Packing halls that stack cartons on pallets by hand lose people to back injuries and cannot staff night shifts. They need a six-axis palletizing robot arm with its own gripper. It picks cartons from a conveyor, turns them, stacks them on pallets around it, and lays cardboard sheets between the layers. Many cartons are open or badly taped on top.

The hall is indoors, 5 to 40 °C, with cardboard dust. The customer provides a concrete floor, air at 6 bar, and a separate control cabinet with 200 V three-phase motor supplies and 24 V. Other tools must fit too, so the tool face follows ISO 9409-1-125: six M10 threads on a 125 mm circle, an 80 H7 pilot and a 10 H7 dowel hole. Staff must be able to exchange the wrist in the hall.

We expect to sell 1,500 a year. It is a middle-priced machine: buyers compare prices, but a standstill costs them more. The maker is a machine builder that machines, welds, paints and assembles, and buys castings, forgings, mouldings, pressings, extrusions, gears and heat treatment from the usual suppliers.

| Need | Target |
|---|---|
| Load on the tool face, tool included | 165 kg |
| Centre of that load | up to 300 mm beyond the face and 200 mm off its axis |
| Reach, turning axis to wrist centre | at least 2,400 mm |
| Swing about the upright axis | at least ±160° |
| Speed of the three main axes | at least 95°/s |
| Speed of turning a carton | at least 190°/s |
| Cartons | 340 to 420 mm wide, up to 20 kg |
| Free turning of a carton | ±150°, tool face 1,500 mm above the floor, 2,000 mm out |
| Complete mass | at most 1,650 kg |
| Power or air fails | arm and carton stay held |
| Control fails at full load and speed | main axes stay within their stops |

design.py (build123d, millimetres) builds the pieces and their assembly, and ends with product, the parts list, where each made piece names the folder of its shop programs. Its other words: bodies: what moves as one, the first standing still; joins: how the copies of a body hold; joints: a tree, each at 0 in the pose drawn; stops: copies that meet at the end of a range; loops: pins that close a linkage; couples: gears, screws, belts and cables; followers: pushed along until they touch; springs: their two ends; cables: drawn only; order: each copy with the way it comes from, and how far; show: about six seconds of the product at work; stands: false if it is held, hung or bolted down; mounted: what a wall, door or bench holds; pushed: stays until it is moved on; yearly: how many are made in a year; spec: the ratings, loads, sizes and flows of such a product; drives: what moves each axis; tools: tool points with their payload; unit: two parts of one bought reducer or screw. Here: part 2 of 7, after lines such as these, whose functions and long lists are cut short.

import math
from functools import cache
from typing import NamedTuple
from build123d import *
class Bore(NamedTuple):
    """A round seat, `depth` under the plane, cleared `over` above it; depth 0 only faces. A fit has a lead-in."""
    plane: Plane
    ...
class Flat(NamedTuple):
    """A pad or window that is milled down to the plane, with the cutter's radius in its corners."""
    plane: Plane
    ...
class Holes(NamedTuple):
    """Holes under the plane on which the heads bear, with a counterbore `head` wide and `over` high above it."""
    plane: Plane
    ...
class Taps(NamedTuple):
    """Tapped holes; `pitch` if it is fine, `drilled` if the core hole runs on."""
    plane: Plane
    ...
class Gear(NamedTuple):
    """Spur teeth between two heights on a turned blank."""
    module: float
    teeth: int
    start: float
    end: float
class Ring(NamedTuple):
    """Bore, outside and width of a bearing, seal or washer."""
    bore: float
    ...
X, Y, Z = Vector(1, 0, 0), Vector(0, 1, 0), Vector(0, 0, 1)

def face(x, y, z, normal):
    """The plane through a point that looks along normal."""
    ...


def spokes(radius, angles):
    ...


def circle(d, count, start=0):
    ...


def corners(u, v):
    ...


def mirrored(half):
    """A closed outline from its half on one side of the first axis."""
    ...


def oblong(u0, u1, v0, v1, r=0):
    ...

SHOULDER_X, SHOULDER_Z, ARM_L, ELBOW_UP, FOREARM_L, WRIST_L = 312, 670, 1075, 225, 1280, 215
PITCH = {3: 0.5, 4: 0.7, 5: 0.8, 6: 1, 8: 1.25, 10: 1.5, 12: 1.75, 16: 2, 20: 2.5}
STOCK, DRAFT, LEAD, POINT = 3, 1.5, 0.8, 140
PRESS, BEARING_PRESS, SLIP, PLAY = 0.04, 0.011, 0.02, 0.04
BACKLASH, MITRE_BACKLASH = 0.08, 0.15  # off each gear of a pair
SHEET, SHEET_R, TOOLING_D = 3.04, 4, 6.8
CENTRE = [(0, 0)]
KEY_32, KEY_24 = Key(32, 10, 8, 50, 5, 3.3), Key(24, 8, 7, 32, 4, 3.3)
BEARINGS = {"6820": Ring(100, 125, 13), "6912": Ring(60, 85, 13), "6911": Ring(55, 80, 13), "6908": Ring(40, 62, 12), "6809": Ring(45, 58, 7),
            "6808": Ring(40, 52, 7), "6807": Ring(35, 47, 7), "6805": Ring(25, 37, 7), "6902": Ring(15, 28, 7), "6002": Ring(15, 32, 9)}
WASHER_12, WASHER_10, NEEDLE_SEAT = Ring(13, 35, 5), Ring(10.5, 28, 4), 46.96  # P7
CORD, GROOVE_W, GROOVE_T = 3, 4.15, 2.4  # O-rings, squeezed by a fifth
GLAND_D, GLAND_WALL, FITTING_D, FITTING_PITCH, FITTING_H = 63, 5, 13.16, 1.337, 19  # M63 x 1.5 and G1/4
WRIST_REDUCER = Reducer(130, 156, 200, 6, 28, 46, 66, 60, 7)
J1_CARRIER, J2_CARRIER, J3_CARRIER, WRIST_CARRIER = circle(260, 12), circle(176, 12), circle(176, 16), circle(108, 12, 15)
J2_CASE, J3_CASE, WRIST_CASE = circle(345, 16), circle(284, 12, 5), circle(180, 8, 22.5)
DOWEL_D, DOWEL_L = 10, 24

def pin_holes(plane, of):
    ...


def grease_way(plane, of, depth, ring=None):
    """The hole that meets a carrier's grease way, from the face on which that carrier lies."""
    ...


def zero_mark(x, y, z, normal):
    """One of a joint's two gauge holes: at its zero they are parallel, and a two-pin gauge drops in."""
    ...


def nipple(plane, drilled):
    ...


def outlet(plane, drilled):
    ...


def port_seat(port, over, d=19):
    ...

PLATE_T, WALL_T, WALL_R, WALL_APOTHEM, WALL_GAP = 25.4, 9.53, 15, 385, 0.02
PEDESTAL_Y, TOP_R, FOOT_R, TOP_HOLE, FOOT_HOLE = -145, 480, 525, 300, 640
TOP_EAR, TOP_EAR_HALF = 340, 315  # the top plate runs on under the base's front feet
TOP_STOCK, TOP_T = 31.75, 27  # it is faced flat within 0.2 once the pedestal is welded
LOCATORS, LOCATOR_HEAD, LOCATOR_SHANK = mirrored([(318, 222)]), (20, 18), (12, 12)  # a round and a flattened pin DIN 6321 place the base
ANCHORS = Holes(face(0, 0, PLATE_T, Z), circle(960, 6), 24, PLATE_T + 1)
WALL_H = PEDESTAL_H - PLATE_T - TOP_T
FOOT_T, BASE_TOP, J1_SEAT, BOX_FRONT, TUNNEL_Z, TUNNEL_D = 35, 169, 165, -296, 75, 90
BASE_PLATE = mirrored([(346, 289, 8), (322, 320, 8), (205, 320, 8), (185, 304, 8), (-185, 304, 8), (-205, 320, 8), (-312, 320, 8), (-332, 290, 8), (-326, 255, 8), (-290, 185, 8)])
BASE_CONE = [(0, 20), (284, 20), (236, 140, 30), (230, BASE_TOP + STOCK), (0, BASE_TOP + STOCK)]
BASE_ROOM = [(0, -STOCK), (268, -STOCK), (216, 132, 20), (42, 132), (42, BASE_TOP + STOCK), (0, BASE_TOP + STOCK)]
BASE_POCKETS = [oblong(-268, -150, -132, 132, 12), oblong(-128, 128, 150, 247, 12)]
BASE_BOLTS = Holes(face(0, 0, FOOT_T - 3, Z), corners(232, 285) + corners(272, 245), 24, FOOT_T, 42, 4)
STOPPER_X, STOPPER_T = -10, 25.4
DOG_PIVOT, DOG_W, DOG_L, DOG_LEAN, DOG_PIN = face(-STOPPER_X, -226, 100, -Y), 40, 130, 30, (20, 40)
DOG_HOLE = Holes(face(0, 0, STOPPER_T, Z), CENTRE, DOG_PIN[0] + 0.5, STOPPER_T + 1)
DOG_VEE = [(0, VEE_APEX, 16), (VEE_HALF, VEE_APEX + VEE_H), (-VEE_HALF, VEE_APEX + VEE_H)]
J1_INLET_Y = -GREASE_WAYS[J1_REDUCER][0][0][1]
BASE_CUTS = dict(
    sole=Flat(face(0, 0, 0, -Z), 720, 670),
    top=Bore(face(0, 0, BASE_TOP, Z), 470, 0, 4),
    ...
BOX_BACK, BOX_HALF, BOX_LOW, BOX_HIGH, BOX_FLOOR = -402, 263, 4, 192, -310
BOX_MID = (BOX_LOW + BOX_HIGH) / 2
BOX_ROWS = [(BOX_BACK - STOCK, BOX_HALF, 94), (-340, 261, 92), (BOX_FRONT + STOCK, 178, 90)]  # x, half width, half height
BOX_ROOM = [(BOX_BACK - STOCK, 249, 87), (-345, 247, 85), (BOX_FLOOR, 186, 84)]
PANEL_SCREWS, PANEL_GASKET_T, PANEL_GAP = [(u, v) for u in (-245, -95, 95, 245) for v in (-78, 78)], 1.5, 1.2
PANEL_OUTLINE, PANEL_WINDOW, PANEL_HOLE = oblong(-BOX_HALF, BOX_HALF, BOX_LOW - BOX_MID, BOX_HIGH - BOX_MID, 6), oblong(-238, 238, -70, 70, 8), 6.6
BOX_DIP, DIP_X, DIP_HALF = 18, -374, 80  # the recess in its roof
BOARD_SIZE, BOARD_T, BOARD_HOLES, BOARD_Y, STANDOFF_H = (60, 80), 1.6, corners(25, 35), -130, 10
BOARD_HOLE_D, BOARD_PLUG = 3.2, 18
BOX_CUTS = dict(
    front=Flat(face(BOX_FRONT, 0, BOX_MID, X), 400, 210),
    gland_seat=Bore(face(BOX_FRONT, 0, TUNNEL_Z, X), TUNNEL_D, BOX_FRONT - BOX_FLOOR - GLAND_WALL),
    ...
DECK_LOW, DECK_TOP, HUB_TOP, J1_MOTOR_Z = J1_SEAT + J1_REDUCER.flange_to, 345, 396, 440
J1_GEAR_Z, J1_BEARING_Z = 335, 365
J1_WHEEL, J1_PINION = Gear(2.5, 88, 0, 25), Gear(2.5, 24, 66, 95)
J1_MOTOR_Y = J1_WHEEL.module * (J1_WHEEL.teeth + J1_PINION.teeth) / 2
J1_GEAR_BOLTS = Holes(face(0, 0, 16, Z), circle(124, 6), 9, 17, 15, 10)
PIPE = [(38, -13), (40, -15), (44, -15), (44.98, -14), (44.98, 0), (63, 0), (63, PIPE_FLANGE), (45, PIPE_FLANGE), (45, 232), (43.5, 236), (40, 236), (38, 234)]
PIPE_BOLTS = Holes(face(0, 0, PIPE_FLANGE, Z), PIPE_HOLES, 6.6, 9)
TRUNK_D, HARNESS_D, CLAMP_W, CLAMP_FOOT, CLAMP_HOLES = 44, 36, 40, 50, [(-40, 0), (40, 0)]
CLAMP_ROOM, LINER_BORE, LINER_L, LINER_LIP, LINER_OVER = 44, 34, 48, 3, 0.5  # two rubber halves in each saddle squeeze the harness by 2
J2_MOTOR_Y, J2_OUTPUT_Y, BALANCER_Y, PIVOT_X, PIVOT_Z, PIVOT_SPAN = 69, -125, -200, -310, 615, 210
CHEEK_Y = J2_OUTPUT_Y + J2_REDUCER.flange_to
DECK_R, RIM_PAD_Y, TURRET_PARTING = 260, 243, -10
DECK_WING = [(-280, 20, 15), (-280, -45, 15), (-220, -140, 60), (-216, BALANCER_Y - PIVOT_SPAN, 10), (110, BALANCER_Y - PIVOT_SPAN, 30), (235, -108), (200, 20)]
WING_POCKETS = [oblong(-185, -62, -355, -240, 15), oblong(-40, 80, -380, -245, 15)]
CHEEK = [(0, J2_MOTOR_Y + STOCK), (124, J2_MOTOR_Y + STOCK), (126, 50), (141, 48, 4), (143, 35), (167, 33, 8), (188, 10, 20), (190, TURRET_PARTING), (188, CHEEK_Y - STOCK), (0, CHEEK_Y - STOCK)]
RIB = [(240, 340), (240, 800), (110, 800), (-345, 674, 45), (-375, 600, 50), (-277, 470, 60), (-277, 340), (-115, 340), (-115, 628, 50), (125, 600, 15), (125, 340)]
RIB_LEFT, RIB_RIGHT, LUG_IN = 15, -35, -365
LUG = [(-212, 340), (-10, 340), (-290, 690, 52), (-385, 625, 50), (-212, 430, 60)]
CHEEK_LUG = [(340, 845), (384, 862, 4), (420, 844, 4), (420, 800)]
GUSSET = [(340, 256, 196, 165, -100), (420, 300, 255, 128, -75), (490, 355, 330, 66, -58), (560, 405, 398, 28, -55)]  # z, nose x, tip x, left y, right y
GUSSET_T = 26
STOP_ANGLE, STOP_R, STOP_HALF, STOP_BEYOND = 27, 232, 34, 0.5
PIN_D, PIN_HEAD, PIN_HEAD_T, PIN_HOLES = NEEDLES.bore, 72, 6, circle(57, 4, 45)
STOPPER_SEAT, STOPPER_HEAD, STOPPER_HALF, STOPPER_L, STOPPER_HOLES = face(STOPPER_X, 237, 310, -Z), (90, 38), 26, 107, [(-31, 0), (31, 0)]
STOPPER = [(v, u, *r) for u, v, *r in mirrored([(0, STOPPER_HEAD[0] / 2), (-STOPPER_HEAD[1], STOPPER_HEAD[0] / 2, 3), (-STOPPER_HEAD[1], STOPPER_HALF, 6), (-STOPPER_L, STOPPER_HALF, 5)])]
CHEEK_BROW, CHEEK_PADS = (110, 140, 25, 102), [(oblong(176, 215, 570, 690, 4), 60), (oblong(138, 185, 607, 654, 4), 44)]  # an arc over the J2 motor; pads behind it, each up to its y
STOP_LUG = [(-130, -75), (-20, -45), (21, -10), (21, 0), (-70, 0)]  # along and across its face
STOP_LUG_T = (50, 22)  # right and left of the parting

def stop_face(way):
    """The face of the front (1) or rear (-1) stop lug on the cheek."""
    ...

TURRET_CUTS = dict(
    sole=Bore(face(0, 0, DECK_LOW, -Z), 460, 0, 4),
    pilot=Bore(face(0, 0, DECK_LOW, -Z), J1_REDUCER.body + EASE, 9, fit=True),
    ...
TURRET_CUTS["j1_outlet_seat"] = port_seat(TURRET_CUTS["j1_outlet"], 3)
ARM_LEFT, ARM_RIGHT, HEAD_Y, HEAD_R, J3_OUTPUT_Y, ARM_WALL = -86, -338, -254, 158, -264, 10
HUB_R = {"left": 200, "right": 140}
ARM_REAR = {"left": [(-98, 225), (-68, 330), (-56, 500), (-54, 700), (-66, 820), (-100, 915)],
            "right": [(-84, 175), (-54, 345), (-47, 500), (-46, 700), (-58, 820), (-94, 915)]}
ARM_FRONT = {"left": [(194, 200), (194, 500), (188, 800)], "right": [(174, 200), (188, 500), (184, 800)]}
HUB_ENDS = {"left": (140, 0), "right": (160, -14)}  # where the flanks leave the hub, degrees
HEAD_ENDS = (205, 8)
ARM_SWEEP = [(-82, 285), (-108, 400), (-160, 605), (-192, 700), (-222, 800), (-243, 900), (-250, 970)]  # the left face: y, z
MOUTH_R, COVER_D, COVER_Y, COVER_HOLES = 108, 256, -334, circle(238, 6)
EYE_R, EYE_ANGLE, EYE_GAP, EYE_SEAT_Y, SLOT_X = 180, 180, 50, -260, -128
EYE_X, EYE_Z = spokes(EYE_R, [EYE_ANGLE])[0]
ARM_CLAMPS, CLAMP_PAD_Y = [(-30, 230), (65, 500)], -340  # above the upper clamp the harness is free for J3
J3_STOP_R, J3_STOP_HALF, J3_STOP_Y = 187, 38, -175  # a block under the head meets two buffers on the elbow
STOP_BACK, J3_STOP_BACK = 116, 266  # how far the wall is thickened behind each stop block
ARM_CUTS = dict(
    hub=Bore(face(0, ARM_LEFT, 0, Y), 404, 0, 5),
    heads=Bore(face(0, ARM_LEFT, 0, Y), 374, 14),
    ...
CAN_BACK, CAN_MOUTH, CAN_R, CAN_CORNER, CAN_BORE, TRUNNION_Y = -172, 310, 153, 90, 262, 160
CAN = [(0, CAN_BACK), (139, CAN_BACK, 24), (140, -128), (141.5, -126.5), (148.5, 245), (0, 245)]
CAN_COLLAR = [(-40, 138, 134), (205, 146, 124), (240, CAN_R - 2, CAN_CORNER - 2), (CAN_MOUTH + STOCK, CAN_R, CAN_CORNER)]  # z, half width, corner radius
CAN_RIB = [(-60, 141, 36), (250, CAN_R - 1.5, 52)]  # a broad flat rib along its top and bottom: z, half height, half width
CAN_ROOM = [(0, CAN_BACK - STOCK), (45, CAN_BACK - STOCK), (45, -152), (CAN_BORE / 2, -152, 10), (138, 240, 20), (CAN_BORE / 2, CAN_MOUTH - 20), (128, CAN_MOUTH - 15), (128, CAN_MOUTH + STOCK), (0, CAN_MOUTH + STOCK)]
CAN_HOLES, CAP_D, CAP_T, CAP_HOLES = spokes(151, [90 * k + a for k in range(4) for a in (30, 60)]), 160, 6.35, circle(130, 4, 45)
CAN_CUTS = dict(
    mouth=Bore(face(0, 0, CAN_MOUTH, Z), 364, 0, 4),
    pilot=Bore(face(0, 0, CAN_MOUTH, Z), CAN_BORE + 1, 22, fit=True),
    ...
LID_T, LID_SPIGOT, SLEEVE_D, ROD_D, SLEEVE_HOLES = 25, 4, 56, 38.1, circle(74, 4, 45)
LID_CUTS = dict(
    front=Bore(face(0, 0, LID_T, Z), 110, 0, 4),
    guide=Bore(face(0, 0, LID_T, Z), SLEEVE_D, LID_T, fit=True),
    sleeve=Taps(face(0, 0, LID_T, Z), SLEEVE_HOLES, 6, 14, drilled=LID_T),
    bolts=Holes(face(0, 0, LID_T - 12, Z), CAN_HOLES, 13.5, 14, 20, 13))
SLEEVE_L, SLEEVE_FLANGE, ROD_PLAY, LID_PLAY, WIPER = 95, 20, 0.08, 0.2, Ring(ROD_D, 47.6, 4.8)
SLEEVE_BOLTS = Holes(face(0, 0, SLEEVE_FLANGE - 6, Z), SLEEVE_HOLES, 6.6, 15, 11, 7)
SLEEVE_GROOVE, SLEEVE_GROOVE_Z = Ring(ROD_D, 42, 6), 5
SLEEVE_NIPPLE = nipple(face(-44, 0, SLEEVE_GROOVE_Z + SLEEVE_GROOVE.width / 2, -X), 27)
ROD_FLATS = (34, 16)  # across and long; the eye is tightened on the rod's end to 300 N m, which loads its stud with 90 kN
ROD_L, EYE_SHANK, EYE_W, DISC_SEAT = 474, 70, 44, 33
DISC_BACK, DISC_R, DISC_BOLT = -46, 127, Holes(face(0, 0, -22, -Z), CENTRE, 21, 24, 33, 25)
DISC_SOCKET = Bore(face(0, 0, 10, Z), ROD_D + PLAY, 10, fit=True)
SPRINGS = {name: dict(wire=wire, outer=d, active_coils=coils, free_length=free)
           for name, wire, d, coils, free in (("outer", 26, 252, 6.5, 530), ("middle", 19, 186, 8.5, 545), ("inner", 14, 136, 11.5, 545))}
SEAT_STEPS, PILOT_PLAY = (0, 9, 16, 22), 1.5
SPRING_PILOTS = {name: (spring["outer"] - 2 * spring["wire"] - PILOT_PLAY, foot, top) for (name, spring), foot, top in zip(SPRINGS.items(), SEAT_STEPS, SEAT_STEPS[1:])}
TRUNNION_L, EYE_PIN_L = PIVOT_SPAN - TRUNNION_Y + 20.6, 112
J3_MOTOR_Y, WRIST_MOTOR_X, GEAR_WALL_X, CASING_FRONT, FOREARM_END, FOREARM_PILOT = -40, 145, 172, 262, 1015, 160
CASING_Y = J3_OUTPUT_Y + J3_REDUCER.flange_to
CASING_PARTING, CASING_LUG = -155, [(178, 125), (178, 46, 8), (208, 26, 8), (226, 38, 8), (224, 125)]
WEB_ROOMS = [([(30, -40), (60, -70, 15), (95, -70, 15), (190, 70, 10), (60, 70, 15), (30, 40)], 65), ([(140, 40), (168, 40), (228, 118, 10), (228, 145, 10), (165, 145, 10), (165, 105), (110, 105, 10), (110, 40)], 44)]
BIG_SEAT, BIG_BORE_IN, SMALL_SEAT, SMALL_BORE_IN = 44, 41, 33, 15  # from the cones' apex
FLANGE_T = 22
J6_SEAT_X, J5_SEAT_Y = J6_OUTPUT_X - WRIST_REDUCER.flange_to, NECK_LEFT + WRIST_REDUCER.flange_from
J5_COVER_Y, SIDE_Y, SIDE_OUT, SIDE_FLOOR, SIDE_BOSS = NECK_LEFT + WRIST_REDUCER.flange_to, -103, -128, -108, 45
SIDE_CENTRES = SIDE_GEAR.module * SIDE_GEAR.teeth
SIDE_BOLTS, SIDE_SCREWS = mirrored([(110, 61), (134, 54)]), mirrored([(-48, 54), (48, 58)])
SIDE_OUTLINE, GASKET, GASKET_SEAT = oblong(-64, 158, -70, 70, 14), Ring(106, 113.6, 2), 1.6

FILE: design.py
FORK_CUTS = dict(
    rim=Bore(face(0, J5_COVER_Y, 0, Y), 222, 0, 5),
    skirt=Bore(face(0, J5_COVER_Y, 0, Y), WRIST_REDUCER.flange + 2, J5_COVER_Y - J5_SEAT_Y),
    j5_case=Bore(face(0, J5_SEAT_Y, 0, Y), WRIST_REDUCER.body, 27, fit=True),
    j5_screws=Taps(face(0, J5_SEAT_Y, 0, Y), WRIST_CASE, 8, 28),
    front=Bore(face(J6_SEAT_X, 0, 0, X), 210, 0, 5),
    j6_case=Bore(face(J6_SEAT_X, 0, 0, X), WRIST_REDUCER.body, 21, fit=True),
    mitre=Bore(face(J6_SEAT_X - 21, 0, 0, X), 48, 22),
    j6_screws=Taps(face(J6_SEAT_X, 0, 0, X), WRIST_CASE, 8, 19),
    side=Flat(face(107, SIDE_Y, 0, -Y), 110, 170, 5),
    boss=Bore(face(SIDE_CENTRES, SIDE_Y, 0, -Y), SIDE_BOSS + PLAY, 128, fit=True),
    side_screws=Taps(face(0, SIDE_Y, 0, -Y), SIDE_BOLTS, 8, 19),
    j5_pins=pin_holes(face(0, J5_SEAT_Y, 0, Y), "case front"),
    j6_pins=pin_holes(face(J6_SEAT_X, 0, 0, X), "case back"),
    nipple=nipple(face(113, 0, -68, -Z), 48),
    j5_zero=zero_mark(0, 74, -108.5, -Z),
    j6_zero=zero_mark(138, 0, -102.5, -Z))
FORK_CUTS["nipple_seat"] = port_seat(FORK_CUTS["nipple"], 30)
SIDE_CUTS = dict(
    rim=Flat(face(47, SIDE_OUT, 0, -Y), 250, 170),
    **{f"room_{k}": Bore(face(x, SIDE_OUT, 0, -Y), GASKET.bore, SIDE_FLOOR - SIDE_OUT) for k, x in enumerate((0, SIDE_CENTRES))},
    **{f"rebate_{k}": Bore(face(x, SIDE_OUT, 0, -Y), GASKET.d + 0.4, GASKET_SEAT) for k, x in enumerate((0, SIDE_CENTRES))},
    **{f"outer_{k}": Bore(face(x, SIDE_FLOOR, 0, -Y), BEARINGS["6002"].housing, 9, fit=True) for k, x in enumerate((0, SIDE_CENTRES))},
    **{f"end_{k}": Bore(face(x, -SMALL_SEAT, 0, Y), 60, 0, 4) for k, x in enumerate((0, SIDE_CENTRES))},
    **{f"inner_{k}": Bore(face(x, -SMALL_SEAT, 0, Y), BEARINGS["6002"].housing, 9, fit=True) for k, x in enumerate((0, SIDE_CENTRES))},
    ways=Holes(face(0, SIDE_FLOOR, 0, -Y), [(0, 0), (SIDE_CENTRES, 0)], 25, 79),
    bolts=Holes(face(0, SIDE_OUT, 0, -Y), SIDE_BOLTS, 9, 26),
    screws=Taps(face(0, SIDE_OUT, 0, -Y), SIDE_SCREWS, 6, 15),
    guide=Taps(face(0, SIDE_OUT, 0, -Y), [(SIDE_CENTRES / 2, 42)], 8, 14),
    nipple=nipple(face(0, -116, 67.5, Z), 22)._replace(depth=17),
    outlet=outlet(face(88, -116, -67.5, -Z), 22)._replace(depth=18))
SIDE_CUTS |= {f"{port}_seat": port_seat(SIDE_CUTS[port], 3) for port in ("nipple", "outlet")}
J5_COVER = [(0, 23), (78, 23), (78, 1), (79, 0), (103, 0), (103, 10), (101, 12), (99, 12), (99, 26), (94, 32), (0, 32)]
J5_COVER_BOLTS = Holes(face(0, 0, 19, Z), WRIST_CASE, 8.5, 20, 15.5, 14)
J5_COVER_NIPPLE = nipple(face(40, 0, 32, Z), 16)
# Tool face to ISO 9409-1-125-6-M10, with its 80 H7 pilot and one 10 H7 dowel hole
TOOL_HOLES, TOOL_DOWEL_R, TOOL_PILOT, TOOL_PILOT_T = circle(125, 6, 30), 62.5, 80, 8
FLANGE = [(0, 5), (44, 5), (44, 0.8), (44.8, 0), (79, 0), (80, 1), (80, 21), (79, FLANGE_T),
          (TOOL_PILOT / 2 + LEAD, FLANGE_T), (TOOL_PILOT / 2, FLANGE_T - LEAD), (TOOL_PILOT / 2, FLANGE_T - TOOL_PILOT_T), (0, FLANGE_T - TOOL_PILOT_T)]
FLANGE_CUTS = dict(carrier=Taps(face(0, 0, 0, -Z), WRIST_CARRIER, 8, 14), pins=pin_holes(face(0, 0, 0, -Z), WRIST_REDUCER), tool=Taps(face(0, 0, FLANGE_T, Z), TOOL_HOLES, 10, 14),
                   dowel=Holes(face(TOOL_DOWEL_R, 0, FLANGE_T, Z), CENTRE, DOWEL_D, 12, reamed=True), j6_zero=zero_mark(0, -80.5, FLANGE_T / 2, -Y),
                   j6_way=grease_way(face(0, 0, 0, -Z), WRIST_REDUCER, 12), outlet=outlet(face(-79, 0, FLANGE_T / 2, -X), 27))
FLANGE_CUTS["outlet_seat"] = port_seat(FLANGE_CUTS["outlet"], 2)

# The gripper takes cartons of 310 to 465 mm and up to 25 kg between four rubber pads (2 x 0.6 x 690 N: twice their weight at 1.5 g); the rest of the payload is the flange's reserve
# Gripper: x along its rails, z toward the wrist
PROFILE, RAIL_Y, RAIL_FROM, RAIL_TO, THICK, THIN = 45, 207.5, -590, 535, 19.05, 12.7
SLOT_W, SLOT_LIP, SLOT_ROOM, SLOT_DEEP, CORE_D = 10, 4.5, 20, 13.5, 10.2
FRAME_W, END_PLATE_T = 2 * RAIL_Y + PROFILE, 6.35
CORES = [(0, -PROFILE / 2), (0, PROFILE / 2)]
END_HOLES = corners(RAIL_Y, PROFILE / 2)
ADAPTER, ADAPTER_HOLES = oblong(-95, 175, -FRAME_W / 2, FRAME_W / 2, 8), [(x, y) for x in (-70, 10, 90) for y in (-RAIL_Y, RAIL_Y)]
JAW_MID, JAW_STROKE = 60, 80  # the second jaw is the first, turned about this x
BAR_X, GUIDE_L, GUIDE_H, GUIDE_HOLES, BLOCK_HOLES = -287, 205, 28, [(u, 0) for u in (-90, -30, 30, 90)], corners(13, 13)
GUIDE_X, BLOCK_X, BLOCK_L = BAR_X - 25, (BAR_X - 16, BAR_X + 46), 61.4  # two blocks on each rail take the jaw's tilt
JAW_X, JAW_HALF, JAW_H, JAW_HOLES = -172, 160, 130, (-140, -70, 0, 70, 140)
CARRIAGE = mirrored([(BAR_X - 38, FRAME_W / 2, 5), (BAR_X + 70, FRAME_W / 2, 5), (BAR_X + 70, JAW_HALF, 10), (-150, JAW_HALF, 5)])
CARRIAGE_WINDOW = oblong(-252, -185, -100, 100, 12)
RISER, RISER_H, RISER_Y, RISER_HOLES = (50.8, 76.2), 105, 185, [(-12, -24), (12, -24)]
TOP_BEAM_L = 420
RAM_X, RAM_Y, RAM_Z, RAM_L, RAM_SQUARE, RAM_HOLES = -132, -200, 64, 186, 65, corners(23.25, 23.25)  # ISO 15552, bore 50
ANGLE_T, ANGLE_FOOT, ANGLE_H, ANGLE_HOLES = 9.525, 76.2, 120.65, [(-30, 0), (-60, 0)]
FINGER_Y, FINGER, FINGER_TOP, FINGER_HOLES, NEEDLE_OUT, NEEDLE_STROKE = 135, (56, 40, 153), -85, [(-10, 0), (10, 0)], 22, 25
# The pins lift the cardboard sheets that go between the layers: their needles prick one sheet up to their shoulders, and drawing them in strips it off. For cartons they stay in
PIN_STEM, NEEDLE, MIDDLE_PIN = 8, (1.6, 4), (5, 12)
VALVES, VALVES_X, VALVES_HOLES = (295, 45, 60), 88, [(-120, 0), (120, 0)]
IO_BOX, IO_X, IO_HOLES = (46, 90, 120), 152, [(0, -30), (0, 30)]
IO_HOOD = [(-IO_BOX[0] / 2, -IO_BOX[1] / 2, 2), (90, -IO_BOX[1] / 2, 2), (90, 75, 2), (0, 75, 2), (-IO_BOX[0] / 2, IO_BOX[1] / 2, 2)]
CENTRING_RING, LOCK_FLANGE, LOCK_L = Ring(60, TOOL_PILOT - PLAY, 13.5), 12, 70
FINGER_PAD, FINGER_PAD_T = oblong(-18, 18, 0, 62, 2), 2
# Two racks on one pinion under the adapter plate keep the jaws centred on JAW_MID, whatever the carton's width
RACK_L, RACK_H, RACK_T, RACK_PLAY, RACK_GAPS, JAW_RELEASE = 310, 19.05, 15.875, 0.2, range(-2, 16), 5
JAW_PINION, JAW_PINION_Y, JAW_AXLE = Gear(2, 20, 0, RACK_T), 120, (10, 40)
JAW_PINION_R, RACK_PITCH, RACK_BACK = JAW_PINION.module * JAW_PINION.teeth / 2, math.pi * JAW_PINION.module, JAW_PINION.module - RACK_H
RACK_MESH, RACK_SCREW, RACK_Z = JAW_MID - JAW_X - THICK, -9.5, -THICK - RACK_PLAY - RACK_T
RACK_YS = [side * JAW_PINION_Y - JAW_PINION_R for side in (1, -1)]  # their pitch lines, each in its jaw's frame
RACK_GUIDE, RACK_GUIDE_HOLES, WASHER_6 = (50, 110, 25.4), corners(15, 46), Ring(6.4, 18, 1.6)
# Sensors: the jaws' position, each pin gripper's upper end, the carton, the air pressure
SWITCH_SLOT, JAW_SENSOR_L, PIN_SWITCH_L, PIN_SWITCH_Z, PRESSURE_SWITCH_L = 4, 104, 24, -120, 40
CARTON_SENSOR, CARTON_SENSOR_XY, IO_GLAND = (18, -45, 12), (88, 48), (26, 16)


# ================================================================ modelling steps, each inside a BuildPart
def outline(points, plane=Plane.XY):
    """A sketch through corners (u, v) or (u, v, radius)."""
    with BuildSketch(plane, mode=Mode.PRIVATE) as sketch:
        Polygon(*[p[:2] for p in points], align=None)
        for u, v, radius in (p for p in points if len(p) > 2 and p[2]):
            fillet(sketch.vertices().sort_by_distance((u, v, 0))[0], radius)
    return sketch.sketch


def turned(profile, plane=Plane.XY, mode=Mode.ADD):
    """Revolves corners (radius, height) about the plane's normal."""
    return revolve(outline(profile, Plane(plane.origin, plane.x_dir, -plane.y_dir)), Axis(plane.origin, plane.z_dir), mode=mode)


def slab(points, plane, height, draft=0, mode=Mode.ADD):
    return extrude(outline(points, plane), height, dir=plane.z_dir, taper=draft, mode=mode)


def parted(points, plane, up, down, mode=Mode.ADD):
    """A slab with draft both ways from the parting plane."""
    back = Plane(plane.origin, plane.x_dir, -plane.z_dir)
    halves = [slab(half, side, height, DRAFT, Mode.PRIVATE) for half, side, height in ((points, plane, up), ([(u, -v, *r) for u, v, *r in points], back, down)) if height > 0]
    tool = halves[0].fuse(*halves[1:]) if halves[1:] else halves[0]
    return tool if mode == Mode.PRIVATE else add(tool, mode=mode)


def posts(plane, points, d, height, draft=0, mode=Mode.ADD):
    """Round bosses that stand on the plane."""
    with Locations(*on(plane, points)):
        if draft:
            Cone(d / 2, d / 2 - height * math.tan(math.radians(draft)), height, align=STANDING, mode=mode)
        else:
            Cylinder(d / 2, height, align=STANDING, mode=mode)


def arc_rib(inner, outer, start, end, plane, depth):
    """A curved rib between two radii and two angles; its crest lies on the plane, and it widens with draft along the normal."""
    lean, first = depth * math.tan(math.radians(DRAFT)), Plane(plane.location * Rot(0, 0, start))
    section = outline([(inner, 0), (outer, 0), (outer + lean, depth), (inner - lean, depth)], Plane(first.origin, first.x_dir, -first.y_dir))
    revolve(section, Axis(plane.origin, plane.z_dir), end - start)


def pierce(points, d, height, plane=Plane.XY):
    posts(plane, points, d, height, mode=Mode.SUBTRACT)


def band(bore, d, start, end):
    """The profile of a plain ring."""
    return [(bore / 2, start), (d / 2, start), (d / 2, end), (bore / 2, end)]


def on(plane, points=CENTRE):
    return [plane.location * Pos(u, v) for u, v in points]


def core_hole(taps):
    """Pitch of a tapped hole, and diameter and depth of its core hole."""
    pitch = taps.pitch or PITCH[taps.d]
    return pitch, {8: 6.8, 12: 10.2}.get(taps.d if not taps.pitch else 0, taps.d - pitch), taps.drilled or taps.depth + 2.5 * pitch


def point_of(d):
    return d / 2 / math.tan(math.radians(POINT / 2))


def section_of(cut):
    """The half section of what a round feature takes away."""
    r = cut.d / 2
    if isinstance(cut, Bore):
        mouth = [(r, -LEAD), (r + LEAD, 0)] if cut.fit else [(r, cut.over)]
        return [(0, -cut.depth), (r, -cut.depth), *mouth, (0, mouth[-1][1])]
    if isinstance(cut, Taps):
        _, core, deep = core_hole(cut)
        return [(0, -deep - point_of(core)), (core / 2, -deep), (core / 2, -cut.depth), (r, -cut.depth), (r, 2), (0, 2)]
    mouth = [(r, 0), (cut.head / 2, 0), (cut.head / 2, cut.over)] if cut.head else [(r, 0)]
    return [(0, -cut.depth - point_of(cut.d)), (r, -cut.depth), *mouth, (0, mouth[-1][1])]


def machine(*cuts):
    """Takes the machined features out of the part."""
    for cut in cuts:
        if isinstance(cut, Flat):
            slab(oblong(-cut.length / 2, cut.length / 2, -cut.width / 2, cut.width / 2, cut.cutter / 2), cut.plane, cut.over, mode=Mode.SUBTRACT)
            continue
        tool = turned(section_of(cut), mode=Mode.PRIVATE)
        with Locations(*on(cut.plane, getattr(cut, "points", CENTRE))):
            add(tool, mode=Mode.SUBTRACT)


def head_pockets(bolts, height):
    """Cast pockets for bolt heads, with stock on their floors."""
    pierce(bolts.points, bolts.head + 3, height, bolts.plane.offset(2))


def key_seat(key, height):
    """A closed keyway on the +x side of a shaft along z."""
    with BuildSketch(Plane((key.shaft / 2 - key.sunk, 0, height), Z, X), mode=Mode.PRIVATE) as seat:
        SlotOverall(key.length, key.width)
    extrude(seat.sketch, key.height, mode=Mode.SUBTRACT)


def key_groove(key, start, end):
    """An open keyway on the +x side of a bore along z."""
    slab(oblong(0, key.shaft / 2 + key.proud, -key.width / 2, key.width / 2), Plane.XY.offset(start), end - start, mode=Mode.SUBTRACT)


def ring_groove(d, middle):
    turned(band(d - 2 * GROOVE_T, d + 1, -GROOVE_W / 2, GROOVE_W / 2), middle, Mode.SUBTRACT)


def flank(module, teeth, backlash=BACKLASH):
    """Points (radius, half the tooth's angle) up an involute flank of 20 degrees."""
    pitch, angle = module * teeth / 2, math.radians(20)
    base, root, tip = pitch * math.cos(angle), pitch - 1.25 * module, pitch + module
    half = (math.pi * module / 2 - backlash) / (2 * pitch) + math.tan(angle) - angle
    rolls = [(r, math.acos(min(base / r, 1))) for r in (root + (tip - root) * k / 5 for k in range(6))]
    return [(r, half - math.tan(roll) + roll) for r, roll in rolls]


def cut_teeth(gear):
    step = math.pi / gear.teeth
    side = [(r * math.cos(step - a), r * math.sin(step - a)) for r, a in flank(gear.module, gear.teeth)]
    other, beyond = [(u, -v) for u, v in side], side[-1][0] + 1
    with BuildSketch(mode=Mode.PRIVATE) as gap:
        with BuildLine():
            Spline(*side)
            Polyline(side[-1], (beyond, side[-1][1]), (beyond, other[-1][1]), other[-1])
            Spline(*other)
            Line(other[0], side[0])
        make_face()
    with BuildSketch(Plane.XY.offset(gear.start), mode=Mode.PRIVATE) as gaps:
        with PolarLocations(0, gear.teeth, 180 / gear.teeth):
            add(gap.sketch)
    extrude(gaps.sketch, gear.end - gear.start, mode=Mode.SUBTRACT)


def rim_of(gear):
    """The corners of a gear's blank at its tips."""
    tip = gear.module * (gear.teeth + 2) / 2
    return [(tip, gear.start), (tip, gear.end)]


def bore_of(d, end, start):
    """The corners of a bore with a lead-in at each mouth, from its end back to its start."""
    return [(d / 2 + 0.5, end), (d / 2, end - 0.5), (d / 2, start + 0.5), (d / 2 + 0.5, start)]


def plate(points, thickness, *holes):
    """A flat piece; holes: (points, diameter)."""
    with BuildPart() as part:
        slab(points, Plane.XY, thickness)
        for spots, d in holes:
            pierce(spots, d, thickness)
    return part.part


def disc(d, thickness, spots, hole):
    with BuildPart() as part:
        Cylinder(d / 2, thickness, align=STANDING)
        pierce(spots, hole, thickness)
    return part.part


def finished(casting, cuts):
    with BuildPart() as part:
        add(casting)
        machine(*cuts.values())
    return part.part


def revolved(profile, *cuts):
    with BuildPart() as part:
        turned(profile)
        machine(*cuts)
    return part.part


def gear_wheel(profile, gear, key=None, *cuts):
    with BuildPart() as part:
        turned(profile)
        cut_teeth(gear)
        if key:
            key_groove(key, min(z for _, z in profile), max(z for _, z in profile))
        machine(*cuts)
    return part.part


def keyed_shaft(profile, seats):
    with BuildPart() as part:
        turned(profile)
        for key, height in seats:
            key_seat(key, height)
    return part.part


STANDING = (Align.CENTER, Align.CENTER, Align.MIN)


# ================================================================ pedestal
TOP_FACE = Plane((0, -PEDESTAL_Y, TOP_T), Y, Z)
TOP_CUTS = dict(base=Taps(TOP_FACE, BASE_BOLTS.points, 20, TOP_T + 5), pins=Holes(TOP_FACE, LOCATORS, LOCATOR_SHANK[0], LOCATOR_SHANK[1] + 2, reamed=True))


def floor_plate_blank():
    return plate([(u, v, 20) for u, v in circle(2 * FOOT_R, 6)], PLATE_T, (CENTRE, FOOT_HOLE))


def make_floor_plate():
    return finished(floor_plate_blank(), dict(anchors=ANCHORS))


def top_plate_blank(thickness=TOP_STOCK):
    with BuildPart() as part:
        slab([(u, v, 20) for u, v in circle(2 * TOP_R, 6)], Plane.XY, thickness)
        slab(oblong(-TOP_EAR_HALF, TOP_EAR_HALF, 0, TOP_EAR - PEDESTAL_Y, 30), Plane.XY, thickness)
        pierce([(0, -PEDESTAL_Y)], TOP_HOLE, thickness)
    return part.part


def make_top_plate():
    return finished(top_plate_blank(TOP_T), TOP_CUTS)


def make_pedestal_wall():
    """A third of the six-sided column: one side and half of each neighbour."""
    with BuildPart() as part:
        for apothem, radius, mode in ((WALL_APOTHEM, WALL_R + WALL_T, Mode.ADD), (WALL_APOTHEM - WALL_T, WALL_R, Mode.SUBTRACT)):
            slab([(u, v, radius) for u, v in circle(2 * apothem / math.cos(math.pi / 6), 6, 30)], Plane.XY, WALL_H, mode=mode)
        slab([(u + WALL_GAP, v) for u, v in CENTRE + spokes(1000, (-60, 60))], Plane.XY, WALL_H, mode=Mode.INTERSECT)
    return part.part


# ================================================================ base
def dog_vee():
    with BuildPart(mode=Mode.PRIVATE) as vee:
        slab(DOG_VEE, DOG_PIVOT.offset(-10), 60)
        slab(oblong(-150, 150, DOG_PIVOT.origin.Y - 1, 0), Plane.XY, 200, DRAFT, Mode.SUBTRACT)
    return vee.part


@cache
def base_casting():
    with BuildPart() as part:
        sole = Plane.XY.offset(-STOCK)
        slab(BASE_PLATE, sole, FOOT_T + STOCK, DRAFT)
        turned(BASE_CONE)
        slab(oblong(BOX_FRONT - 6.5, -150, -152, 152, 10), sole, J1_SEAT + STOCK, DRAFT)  # neck for the connector box
        slab(oblong(-148, 148, 150, 281, 12), sole, BASE_TOP, DRAFT)  # side boss
        slab(oblong(DOG_PIVOT.origin.X - 88, DOG_PIVOT.origin.X + 88, -262, -150, 8), sole, J1_SEAT + STOCK, DRAFT)  # boss round the dog's vee
        slab(oblong(150, 241, J1_INLET_Y - 19, J1_INLET_Y + 19, 8), sole, J1_SEAT, DRAFT)  # pad for the grease nipple
        add(dog_vee(), mode=Mode.SUBTRACT)
        turned(BASE_ROOM, mode=Mode.SUBTRACT)
        posts(DOG_PIVOT.offset(-56), CENTRE, 76, 55)  # backs the dog's screw
        for pocket in BASE_POCKETS:
            slab(pocket, sole, 130, DRAFT, Mode.SUBTRACT)
        pierce(CENTRE, TUNNEL_D, 120, face(BOX_FRONT - STOCK, 0, TUNNEL_Z, X))
    return part.part


def make_base():
    return finished(base_casting(), BASE_CUTS)


def dog_blank():
    with BuildPart() as part:
        with BuildSketch():
            with Locations((0, DOG_L / 2)):
                SlotCenterToCenter(DOG_L, DOG_W, rotation=90)
        extrude(amount=STOPPER_T)
    return part.part


def make_j1_dog():
    return finished(dog_blank(), dict(pivot=DOG_HOLE))


def box_loft(rows, mode=Mode.ADD):
    return loft([outline(oblong(-w, w, -h, h, 6), face(x, 0, BOX_MID, X)) for x, w, h in rows], ruled=True, mode=mode)


def roof_dip(wall=0):
    slab(oblong(-DIP_HALF - wall, DIP_HALF + wall, BOX_HIGH - BOX_DIP - wall, BOX_HIGH + 30, 4 + wall), face(DIP_X - wall, 0, 0, X), 100, -DRAFT, Mode.SUBTRACT)


def box_room():
    """The hollow, with a boss on its wall for each of the panel's screws; those in the upper corners also back the pads' blind holes."""
    with BuildPart(mode=Mode.PRIVATE) as room:
        box_loft(BOX_ROOM)
        for u, v in PANEL_SCREWS:
            half = 9 if abs(u) < BOX_HALF / 2 else 32 if v > 0 else 12
            slab(oblong(u - half, u + half, v - 9 - 15 * (v < 0), v + 9 + 15 * (v > 0), 8), face(BOX_BACK - STOCK, 0, BOX_MID, X), 100, -DRAFT, Mode.SUBTRACT)
        roof_dip(7)
    return room.part


@cache
def connector_box_casting():
    with BuildPart() as part:
        box_loft(BOX_ROWS)
        rim = face(BOX_BACK - STOCK, 0, 0, X)
        for way in (-1, 1):
            slab(oblong(way * 226 - 18, way * 226 + 18, BOX_HIGH - 8, BOX_HIGH + 6), rim, 62, DRAFT)  # corner pads
            slab(oblong(way * 128 - 22, way * 128 + 22, BOX_HIGH - 8, BOX_HIGH + 4), rim, 48, DRAFT)  # lugs
        roof_dip()
        posts(face(-334, 0, BOX_HIGH - BOX_DIP - 4, Z), CENTRE, 70, 7)
        add(box_room(), mode=Mode.SUBTRACT)
        posts(BOX_CUTS["earth"].plane.offset(-5), CENTRE, 18, 5, 5)
        pierce(CENTRE, GLAND_D - 2 * STOCK, 20, face(BOX_FLOOR, 0, TUNNEL_Z, X))
    return part.part


def make_connector_box():
    return finished(connector_box_casting(), BOX_CUTS)


def panel_plate(thickness):
    return plate(PANEL_OUTLINE, thickness, (PANEL_SCREWS, PANEL_HOLE))


def make_box_panel():
    return panel_plate(SHEET)


def make_panel_gasket():
    with BuildPart() as part:
        add(panel_plate(PANEL_GASKET_T))
        slab(PANEL_WINDOW, Plane.XY, PANEL_GASKET_T, mode=Mode.SUBTRACT)
    return part.part


def make_battery_board():
    w, h = BOARD_SIZE
    return plate(oblong(-w / 2, w / 2, -h / 2, h / 2), BOARD_T, (BOARD_HOLES, BOARD_HOLE_D))


def make_cable_pipe():
    return revolved(PIPE, PIPE_BOLTS)


J1_WHEEL_BLANK = [*rim_of(J1_WHEEL), *bore_of(BEARINGS["6820"].bore + PLAY, J1_WHEEL.end, 0)]
J1_PINION_BLANK = [(25, 0), (26, 1), (26, J1_PINION.start), *rim_of(J1_PINION), *bore_of(KEY_32.shaft, J1_PINION.end, 0)]


def make_j1_centre_gear():
    return gear_wheel(J1_WHEEL_BLANK, J1_WHEEL, None, J1_GEAR_BOLTS)


def make_j1_pinion():
    return gear_wheel(J1_PINION_BLANK, J1_PINION, KEY_32)


# ================================================================ turret
TURRET_ROOM = [(0, DECK_LOW - STOCK), (181, DECK_LOW - STOCK), (178, 305, 8), (120, 305), (118, J1_BEARING_Z, 4), (59.5, J1_BEARING_Z), (48, 385), (48, HUB_TOP), (0, HUB_TOP)]
CHEEK_ROOM = [(0, J2_MOTOR_Y + STOCK), (52, J2_MOTOR_Y + STOCK), (52, 45), (75, 5), (157, 5, 2), (157, CHEEK_Y - STOCK), (0, CHEEK_Y - STOCK)]

@cache
def turret_casting():
    with BuildPart() as part:
        deck, shoulder = Plane.XY.offset(DECK_LOW + STOCK), face(SHOULDER_X, 0, SHOULDER_Z, Y)
        turned([(0, DECK_LOW - STOCK), (224, DECK_LOW - STOCK), (226, DECK_LOW + STOCK), (DECK_R, DECK_LOW + STOCK), (DECK_R, DECK_TOP, 4),
                (136, DECK_TOP, 5), (132, HUB_TOP, 10), (0, HUB_TOP)])
        slab(DECK_WING, deck, DECK_TOP - DECK_LOW - STOCK)
        for pocket in WING_POCKETS:
            slab(pocket, deck, 32, DRAFT, Mode.SUBTRACT)
        slab(oblong(-300, -75, RIM_PAD_Y, 300), deck, 70, mode=Mode.SUBTRACT)
        slab(oblong(105, 200, 140, RIM_PAD_Y, 4), deck.offset(12), DECK_TOP - DECK_LOW - 8)  # accessory pads on the rim
        slab(oblong(-140, -75, 200, RIM_PAD_Y), deck.offset(12), DECK_TOP - DECK_LOW - 15)
        slab([(-175, 0), (-175, 184), (-225, 118, 200), (-254, 0)], Plane.XY.offset(DECK_TOP - 5), 12)  # step on the deck
        posts(face(0, J1_MOTOR_Y, DECK_TOP - 5, Z), CENTRE, 140, 85)
        slab(oblong(-87, 87, -87, 87, 14), face(0, J1_MOTOR_Y, J1_MOTOR_Z - 22, Z), 22 + STOCK)
        turned(CHEEK, shoulder)
        parting = face(0, TURRET_PARTING, 0, -Y)
        parted(RIB, parting, TURRET_PARTING - RIB_RIGHT, RIB_LEFT - TURRET_PARTING)
        parted(oblong(-208, -122, 700, 752, 3), parting, 21, 21)  # saddle on the rib
        slab(oblong(-55, -3, 720, 752, 3), face(0, RIB_LEFT + 6, 0, -Y), 7, -DRAFT)  # pad on the rib
        parted(CHEEK_LUG, parting, 20, 14)
        arc_rib(*CHEEK_BROW, face(SHOULDER_X, J2_MOTOR_Y - 2, SHOULDER_Z, -Y), 25)
        for pad, top in CHEEK_PADS:
            parted(pad, parting, 0, top - TURRET_PARTING)
        loft([outline([(nose, 0), (tip, left), (tip - GUSSET_T, left - 8), (nose - GUSSET_T - 8, 0), (nose - GUSSET_T - 20, right), (nose - 20, right)], Plane.XY.offset(z))
              for z, nose, tip, left, right in GUSSET])
        slab(LUG, face(0, LUG_IN, 0, -Y), 41)
        posts(face(PIVOT_X, LUG_IN - 5, PIVOT_Z, -Y), CENTRE, 92, PIVOT_SPAN - BALANCER_Y + LUG_IN - 5 + STOCK)
        for way in (-1, 1):
            lug = [stop_face(way).from_local_coords((u, 0, v)) for u, v in STOP_LUG]
            parted([(p.X, p.Z, 3) for p in lug], parting, *STOP_LUG_T)
        turned(TURRET_ROOM, mode=Mode.SUBTRACT)
        head_pockets(TURRET_CUTS["deck"], 20)
        head_pockets(TURRET_CUTS["stopper_bolts"], 20)
        pierce([(0, J1_MOTOR_Y)], 76, 150, Plane.XY.offset(300))
        turned(CHEEK_ROOM, shoulder, Mode.SUBTRACT)
    return part.part


def make_turret():
    return finished(turret_casting(), TURRET_CUTS)


STOPPER_TAPS = Taps(face(0, 0, STOPPER_T / 2, Y), STOPPER_HOLES, 16, 29, drilled=33)


def make_j1_stopper():
    return finished(plate(STOPPER, STOPPER_T), dict(bolts=STOPPER_TAPS))


# ================================================================ lower arm
STOP_BLOCK = Plane(Rot(0, STOP_ANGLE, 0) * face(0, 6, 0, -Y).location)


def arm_side(side, y, inset=0):
    """The arm's outline seen along J2, on its left or right."""
    hub, head = HUB_R[side] - inset, HEAD_R - inset
    rear, front = spokes(hub, HUB_ENDS[side])
    nape, brow = [(u, v + ARM_L) for u, v in spokes(head, HEAD_ENDS)]
    with BuildSketch(face(0, y, 0, -Y), mode=Mode.PRIVATE) as sketch:
        with BuildLine():
            low = ThreePointArc(rear, (0, -hub), front)
            high = ThreePointArc(brow, (0, ARM_L + head), nape)
            Spline(front, *[(x - inset, z) for x, z in ARM_FRONT[side]], brow, tangents=(low % 1, high % 0))
            Spline(nape, *[(x + inset, z) for x, z in reversed(ARM_REAR[side])], rear, tangents=(high % 1, low % 0))
        make_face()
    return sketch.sketch


def arm_front(x, inset=0):
    """The arm's outline seen from the front; both faces lean in from the parting at x = 0."""
    inset += abs(x) * math.tan(math.radians(1))
    sweep = [(y - inset, z) for y, z in ARM_SWEEP]
    with BuildSketch(face(x, 0, 0, X), mode=Mode.PRIVATE) as sketch:
        with BuildLine():
            Spline(*sweep, tangents=((0, 1), (0, 1)))
            Polyline(sweep[-1], (sweep[-1][0], 1300), (ARM_RIGHT + inset, 1300), (ARM_RIGHT + inset, -250), (sweep[0][0], -250), sweep[0])
        make_face()
    return sketch.sketch


def arm_skin(inset=0):
    with BuildPart(mode=Mode.PRIVATE) as skin:
        loft([arm_side("left", ARM_LEFT + 5, inset), arm_side("right", ARM_RIGHT - 1, inset)], ruled=True)
        loft([arm_front(x, inset) for x in (-220, 0, 220)], ruled=True, mode=Mode.INTERSECT)
    return skin.part


@cache
def arm_room():
    """The cored hollow, open through both hubs."""
    with BuildPart(mode=Mode.PRIVATE) as room:
        add(arm_skin(ARM_WALL))
        pierce(CENTRE, 410, 90, face(0, J2_OUTPUT_Y - 27, 0, Y))
        pierce(CENTRE, 340, 90, face(0, J3_OUTPUT_Y - 27, ARM_L, Y))
        pierce([(0, 0), (0, -ARM_L)], 330, 22, face(0, ARM_RIGHT, 0, Y))
        slab(oblong(-250, SLOT_X + 14, -200, 200), face(0, 0, 0, -Y), 400, mode=Mode.SUBTRACT)
        slab(oblong(-STOP_HALF - 16, STOP_HALF + 16, 190, 280, 5), STOP_BLOCK, STOP_BACK, mode=Mode.SUBTRACT)  # backs the stop block
        slab(oblong(-J3_STOP_HALF - 16, J3_STOP_HALF + 16, -34, 34, 5), face(0, 0, ARM_L - J3_STOP_R, -Y), J3_STOP_BACK, mode=Mode.SUBTRACT)
        posts(face(0, J3_OUTPUT_Y - 27, 0, -Y), [(0, 0), (0, ARM_L)], 2 * MOUTH_R, 55)
    return room.part


HUB_RECESS = [(0, -80), (184, -80), (184, -97), (160, -97), (160, -114), (137, -114), (137, J2_OUTPUT_Y + STOCK), (62, J2_OUTPUT_Y + STOCK), (58, J2_OUTPUT_Y - 7), (0, J2_OUTPUT_Y - 7)]
HEAD_RECESS = [(0, -240), (107, -240), (107, J3_OUTPUT_Y + STOCK), (62, J3_OUTPUT_Y + STOCK), (58, J3_OUTPUT_Y - 7), (0, J3_OUTPUT_Y - 7)]


def clevis():
    with BuildPart(mode=Mode.PRIVATE) as ears:
        slab([(-110, -85), (EYE_X - 44, EYE_Z - 34, 42), (EYE_X - 44, EYE_Z + 40, 42), (-110, 55)], face(0, -120, 0, -Y), 160)
        parted(oblong(EYE_SEAT_Y - 9, -134, -150, 150, 10), face(0, 0, 0, X), 0, 240, Mode.INTERSECT)
    return ears.part


@cache
def lower_arm_casting():
    with BuildPart() as part:
        add(arm_skin())
        add(clevis())
        slab(oblong(-EYE_GAP / 2, EYE_GAP / 2, -200, 200, 3), face(SLOT_X, BALANCER_Y, 0, -X), 120, -DRAFT, Mode.SUBTRACT)
        slab(oblong(-STOP_HALF, STOP_HALF, 210, 262, 3), STOP_BLOCK, 96)
        parted(oblong(-255, J3_STOP_Y + 19, -21, 21, 3), face(0, 0, ARM_L - J3_STOP_R, X), J3_STOP_HALF, J3_STOP_HALF)
        for x, z in ARM_CLAMPS:
            parted(oblong(CLAMP_PAD_Y - 5, ARM_RIGHT + 9, z - 24, z + 24), face(0, 0, 0, X), 52 + x, 52 - x)
        for port in (ARM_CUTS["j2_nipple"], ARM_CUTS["j3_nipple"]):
            posts(port.plane.offset(-14), CENTRE, 24, 14, 3)
        add(arm_room(), mode=Mode.SUBTRACT)
        turned(HUB_RECESS, face(0, 0, 0, Y), Mode.SUBTRACT)
        turned(HEAD_RECESS, face(0, 0, ARM_L, Y), Mode.SUBTRACT)
    return part.part


def make_lower_arm():
    return finished(lower_arm_casting(), ARM_CUTS)


def make_hub_cover():
    return disc(COVER_D, SHEET, COVER_HOLES, 6.6)


def make_harness_clamp():
    """A saddle strap; the harness runs along y."""
    half, outer = CLAMP_ROOM / 2, SHEET_R + SHEET
    side = [(half, CLAMP_ROOM, SHEET_R), (half, 0, outer), (CLAMP_FOOT, 0), (CLAMP_FOOT, SHEET), (half + SHEET, SHEET, SHEET_R), (half + SHEET, CLAMP_ROOM + SHEET, outer)]
    with BuildPart() as part:
        slab(side + [(-p[0], *p[1:]) for p in reversed(side)], face(0, CLAMP_W / 2, 0, -Y), CLAMP_W)
        pierce(CLAMP_HOLES, 6.6, SHEET)
    return part.part


LINER_WAY = mirrored([(LINER_BORE / 2, LINER_L / 2 - 7, 12), (LINER_BORE / 2 + 3, LINER_L / 2), (0, LINER_L / 2)])


def make_clamp_liner():
    """One half, split on z = 0; its mouths are flared, and its lips keep it in the saddle."""
    high, lip = CLAMP_ROOM / 2 + LINER_OVER, CLAMP_W / 2 + 0.2
    side = [(CLAMP_ROOM / 2, 0), (CLAMP_ROOM / 2 - high * math.tan(math.radians(1)), high, SHEET_R + LINER_OVER)]
    with BuildPart() as part:
        slab(side + [(-u, *rest) for u, *rest in reversed(side)], face(0, lip + 1, 0, -Y), 2 * lip + 2)
        for start, end in ((lip, LINER_L / 2), (-LINER_L / 2, -lip)):
            slab(oblong(-CLAMP_ROOM / 2 - LINER_LIP, CLAMP_ROOM / 2 + LINER_LIP, start, end, 1), Plane.XY, high, 1)
        turned(LINER_WAY, face(0, 0, 0, Y), Mode.SUBTRACT)
    return part.part


# ================================================================ balancer
@cache
def balancer_housing_casting():
    with BuildPart() as part:
        turned(CAN)
        loft([outline(oblong(-w, w, -w, w, r), Plane.XY.offset(z)) for z, w, r in CAN_COLLAR], ruled=True)
        loft([outline(oblong(-h, h, -w, w, 5), Plane.XY.offset(z)) for z, h, w in CAN_RIB], ruled=True)
        posts(face(0, -TRUNNION_Y - STOCK, 0, Y), CENTRE, 90, 2 * (TRUNNION_Y + STOCK))
        turned(CAN_ROOM, mode=Mode.SUBTRACT)
    return part.part


def make_balancer_housing():
    return finished(balancer_housing_casting(), CAN_CUTS)


LID_SEATS, DISC_SEATS = face(0, 0, -LID_SPIGOT, -Z), face(0, 0, -DISC_SEAT, Z)


def cast_pilots(plane):
    for d, _, top in SPRING_PILOTS.values():
        posts(plane, CENTRE, d + 8, top + STOCK * (top < SEAT_STEPS[-1]), 3)


def cut_pilots(plane):
    for d, foot, _ in SPRING_PILOTS.values():
        turned(band(d, 280, foot, SEAT_STEPS[-1] + STOCK), plane, Mode.SUBTRACT)


@cache
def balancer_lid_casting():
    with BuildPart() as part:
        slab(oblong(-CAN_R, CAN_R, -CAN_R, CAN_R, CAN_CORNER), Plane.XY.offset(-STOCK), LID_T + STOCK - 2, DRAFT)
        posts(Plane.XY, CENTRE, 104, LID_T + STOCK, 5)
        posts(face(0, 0, -STOCK, -Z), CENTRE, CAN_BORE + 7, LID_SPIGOT, 5)
        cast_pilots(LID_SEATS)
        posts(Plane.XY.offset(-SEAT_STEPS[-1] - LID_SPIGOT), CENTRE, 86, SEAT_STEPS[-1] + LID_SPIGOT + 2, 10, Mode.SUBTRACT)
    return part.part


def make_balancer_lid():
    with BuildPart() as part:
        add(balancer_lid_casting())
        turned(band(CAN_BORE + 1 - LID_PLAY, 370, -10, 0), mode=Mode.SUBTRACT)
        cut_pilots(LID_SEATS)
        machine(*LID_CUTS.values())
    return part.part


def make_balancer_cap():
    return disc(CAP_D, CAP_T, CAP_HOLES, 6.6)


SLEEVE = [(27, -SLEEVE_L), ((SLEEVE_D - PLAY) / 2, 2 - SLEEVE_L), ((SLEEVE_D - PLAY) / 2, 0), (44, 0), (44, SLEEVE_FLANGE - 1), (43, SLEEVE_FLANGE),
          *bore_of(WIPER.d, SLEEVE_FLANGE, 0)[:2], (WIPER.d / 2, SLEEVE_FLANGE - WIPER.width), *bore_of(ROD_D + ROD_PLAY, SLEEVE_FLANGE - WIPER.width, -SLEEVE_L)]
ROD_TAPS = [Taps(face(0, 0, 0, -Z), CENTRE, 20, 44), Taps(face(0, 0, ROD_L, Z), CENTRE, 20, 44)]
SPANNER_FLATS = [Flat(Plane(side * ROD_FLATS[0] / 2 + Z * ROD_L, Y, side), 60, 2 * ROD_FLATS[1], 3, 19.05) for side in (X, -X)]
EYE_CUTS = dict(top=Flat(face(-15, 0, EYE_W / 2, Z), 220, 100), bottom=Flat(face(-15, 0, -EYE_W / 2, -Z), 220, 100), end=Flat(face(-EYE_SHANK, 0, 0, -X), 160, 60),
                bearing=Bore(face(0, 0, EYE_W / 2, Z), NEEDLE_SEAT, EYE_W + 1, fit=True), stud=Taps(face(-EYE_SHANK, 0, 0, -X), CENTRE, 20, 34))


def make_guide_sleeve():
    with BuildPart() as part:
        turned(SLEEVE)
        turned(band(0, SLEEVE_GROOVE.d, SLEEVE_GROOVE_Z, SLEEVE_GROOVE_Z + SLEEVE_GROOVE.width), mode=Mode.SUBTRACT)  # grease groove
        machine(SLEEVE_BOLTS, SLEEVE_NIPPLE)
    return part.part


def make_balancer_rod():
    return revolved(band(0, ROD_D, 0, ROD_L), *ROD_TAPS, *SPANNER_FLATS)


def rod_eye_casting():
    half = EYE_W / 2 + STOCK
    with BuildPart() as part:
        parted(mirrored([(40, 58, 37), (-46, 23, 30), (-EYE_SHANK - STOCK, 23, 2)]), Plane.XY, half, half)
    return part.part


def make_rod_eye():
    return finished(rod_eye_casting(), EYE_CUTS)


def spring_disc_casting():
    with BuildPart() as part:
        turned([(0, DISC_BACK), (DISC_R - 1, DISC_BACK, 4), (DISC_R, STOCK - DISC_SEAT), (38, STOCK - DISC_SEAT), (35, 10, 3), (0, 10)])
        cast_pilots(DISC_SEATS)
    return part.part


def make_spring_disc():
    with BuildPart() as part:
        add(spring_disc_casting())
        cut_pilots(DISC_SEATS)
        machine(DISC_SOCKET, DISC_BOLT)
    return part.part


def fitted_length(name):
    return round(SPRING_FITTED - 2 * SPRING_PILOTS[name][1], 2)


def coil(name):
    spring = SPRINGS[name]
    return revolved(band(spring["outer"] - 2 * spring["wire"], spring["outer"], 0, fitted_length(name)))


def make_outer_spring():
    return coil("outer")


def make_middle_spring():
    return coil("middle")


def make_inner_spring():
    return coil("inner")


def pin_profile(length):
    r = (PIN_D - SLIP) / 2
    return [(0, -length), (r - 1, -length), (r, 2 - length), (r, 0), (PIN_HEAD / 2, 0), (PIN_HEAD / 2, PIN_HEAD_T - 1), (PIN_HEAD / 2 - 1, PIN_HEAD_T), (0, PIN_HEAD_T)]


PIN_BOLTS = Holes(face(0, 0, PIN_HEAD_T, Z), PIN_HOLES, 6.6, PIN_HEAD_T + 1)
# Grease reaches the needles through the trunnion pin's end, and through a cross hole in the eye's pin
TRUNNION_NIPPLE = nipple(PIN_BOLTS.plane, PIN_HEAD_T + TRUNNION_L + 1)
EYE_NIPPLE, EYE_CROSS_HOLE = nipple(PIN_BOLTS.plane, PIN_HEAD_T + BALANCER_Y - EYE_SEAT_Y + 3), Holes(face(0, PIN_D / 2, EYE_SEAT_Y - BALANCER_Y, Y), CENTRE, 3, PIN_D / 2)


def make_trunnion_pin():
    return revolved(pin_profile(TRUNNION_L), PIN_BOLTS, TRUNNION_NIPPLE)


def make_eye_pin():
    return revolved(pin_profile(EYE_PIN_L), PIN_BOLTS, EYE_NIPPLE, EYE_CROSS_HOLE)


# ================================================================ elbow and forearm
BARREL_ROOM = [(0, CASING_Y - STOCK), (125, CASING_Y - STOCK), (125, -150), (70, -150), (70, -64, 5), (52, -54), (52, J3_MOTOR_Y + STOCK), (0, J3_MOTOR_Y + STOCK)]


def web_room():
    with BuildPart(mode=Mode.PRIVATE) as room:
        for corners_of_room, depth in WEB_ROOMS:
            slab(corners_of_room, face(0, CASING_PARTING + 12 + depth, 0, -Y), depth)
    return room.part
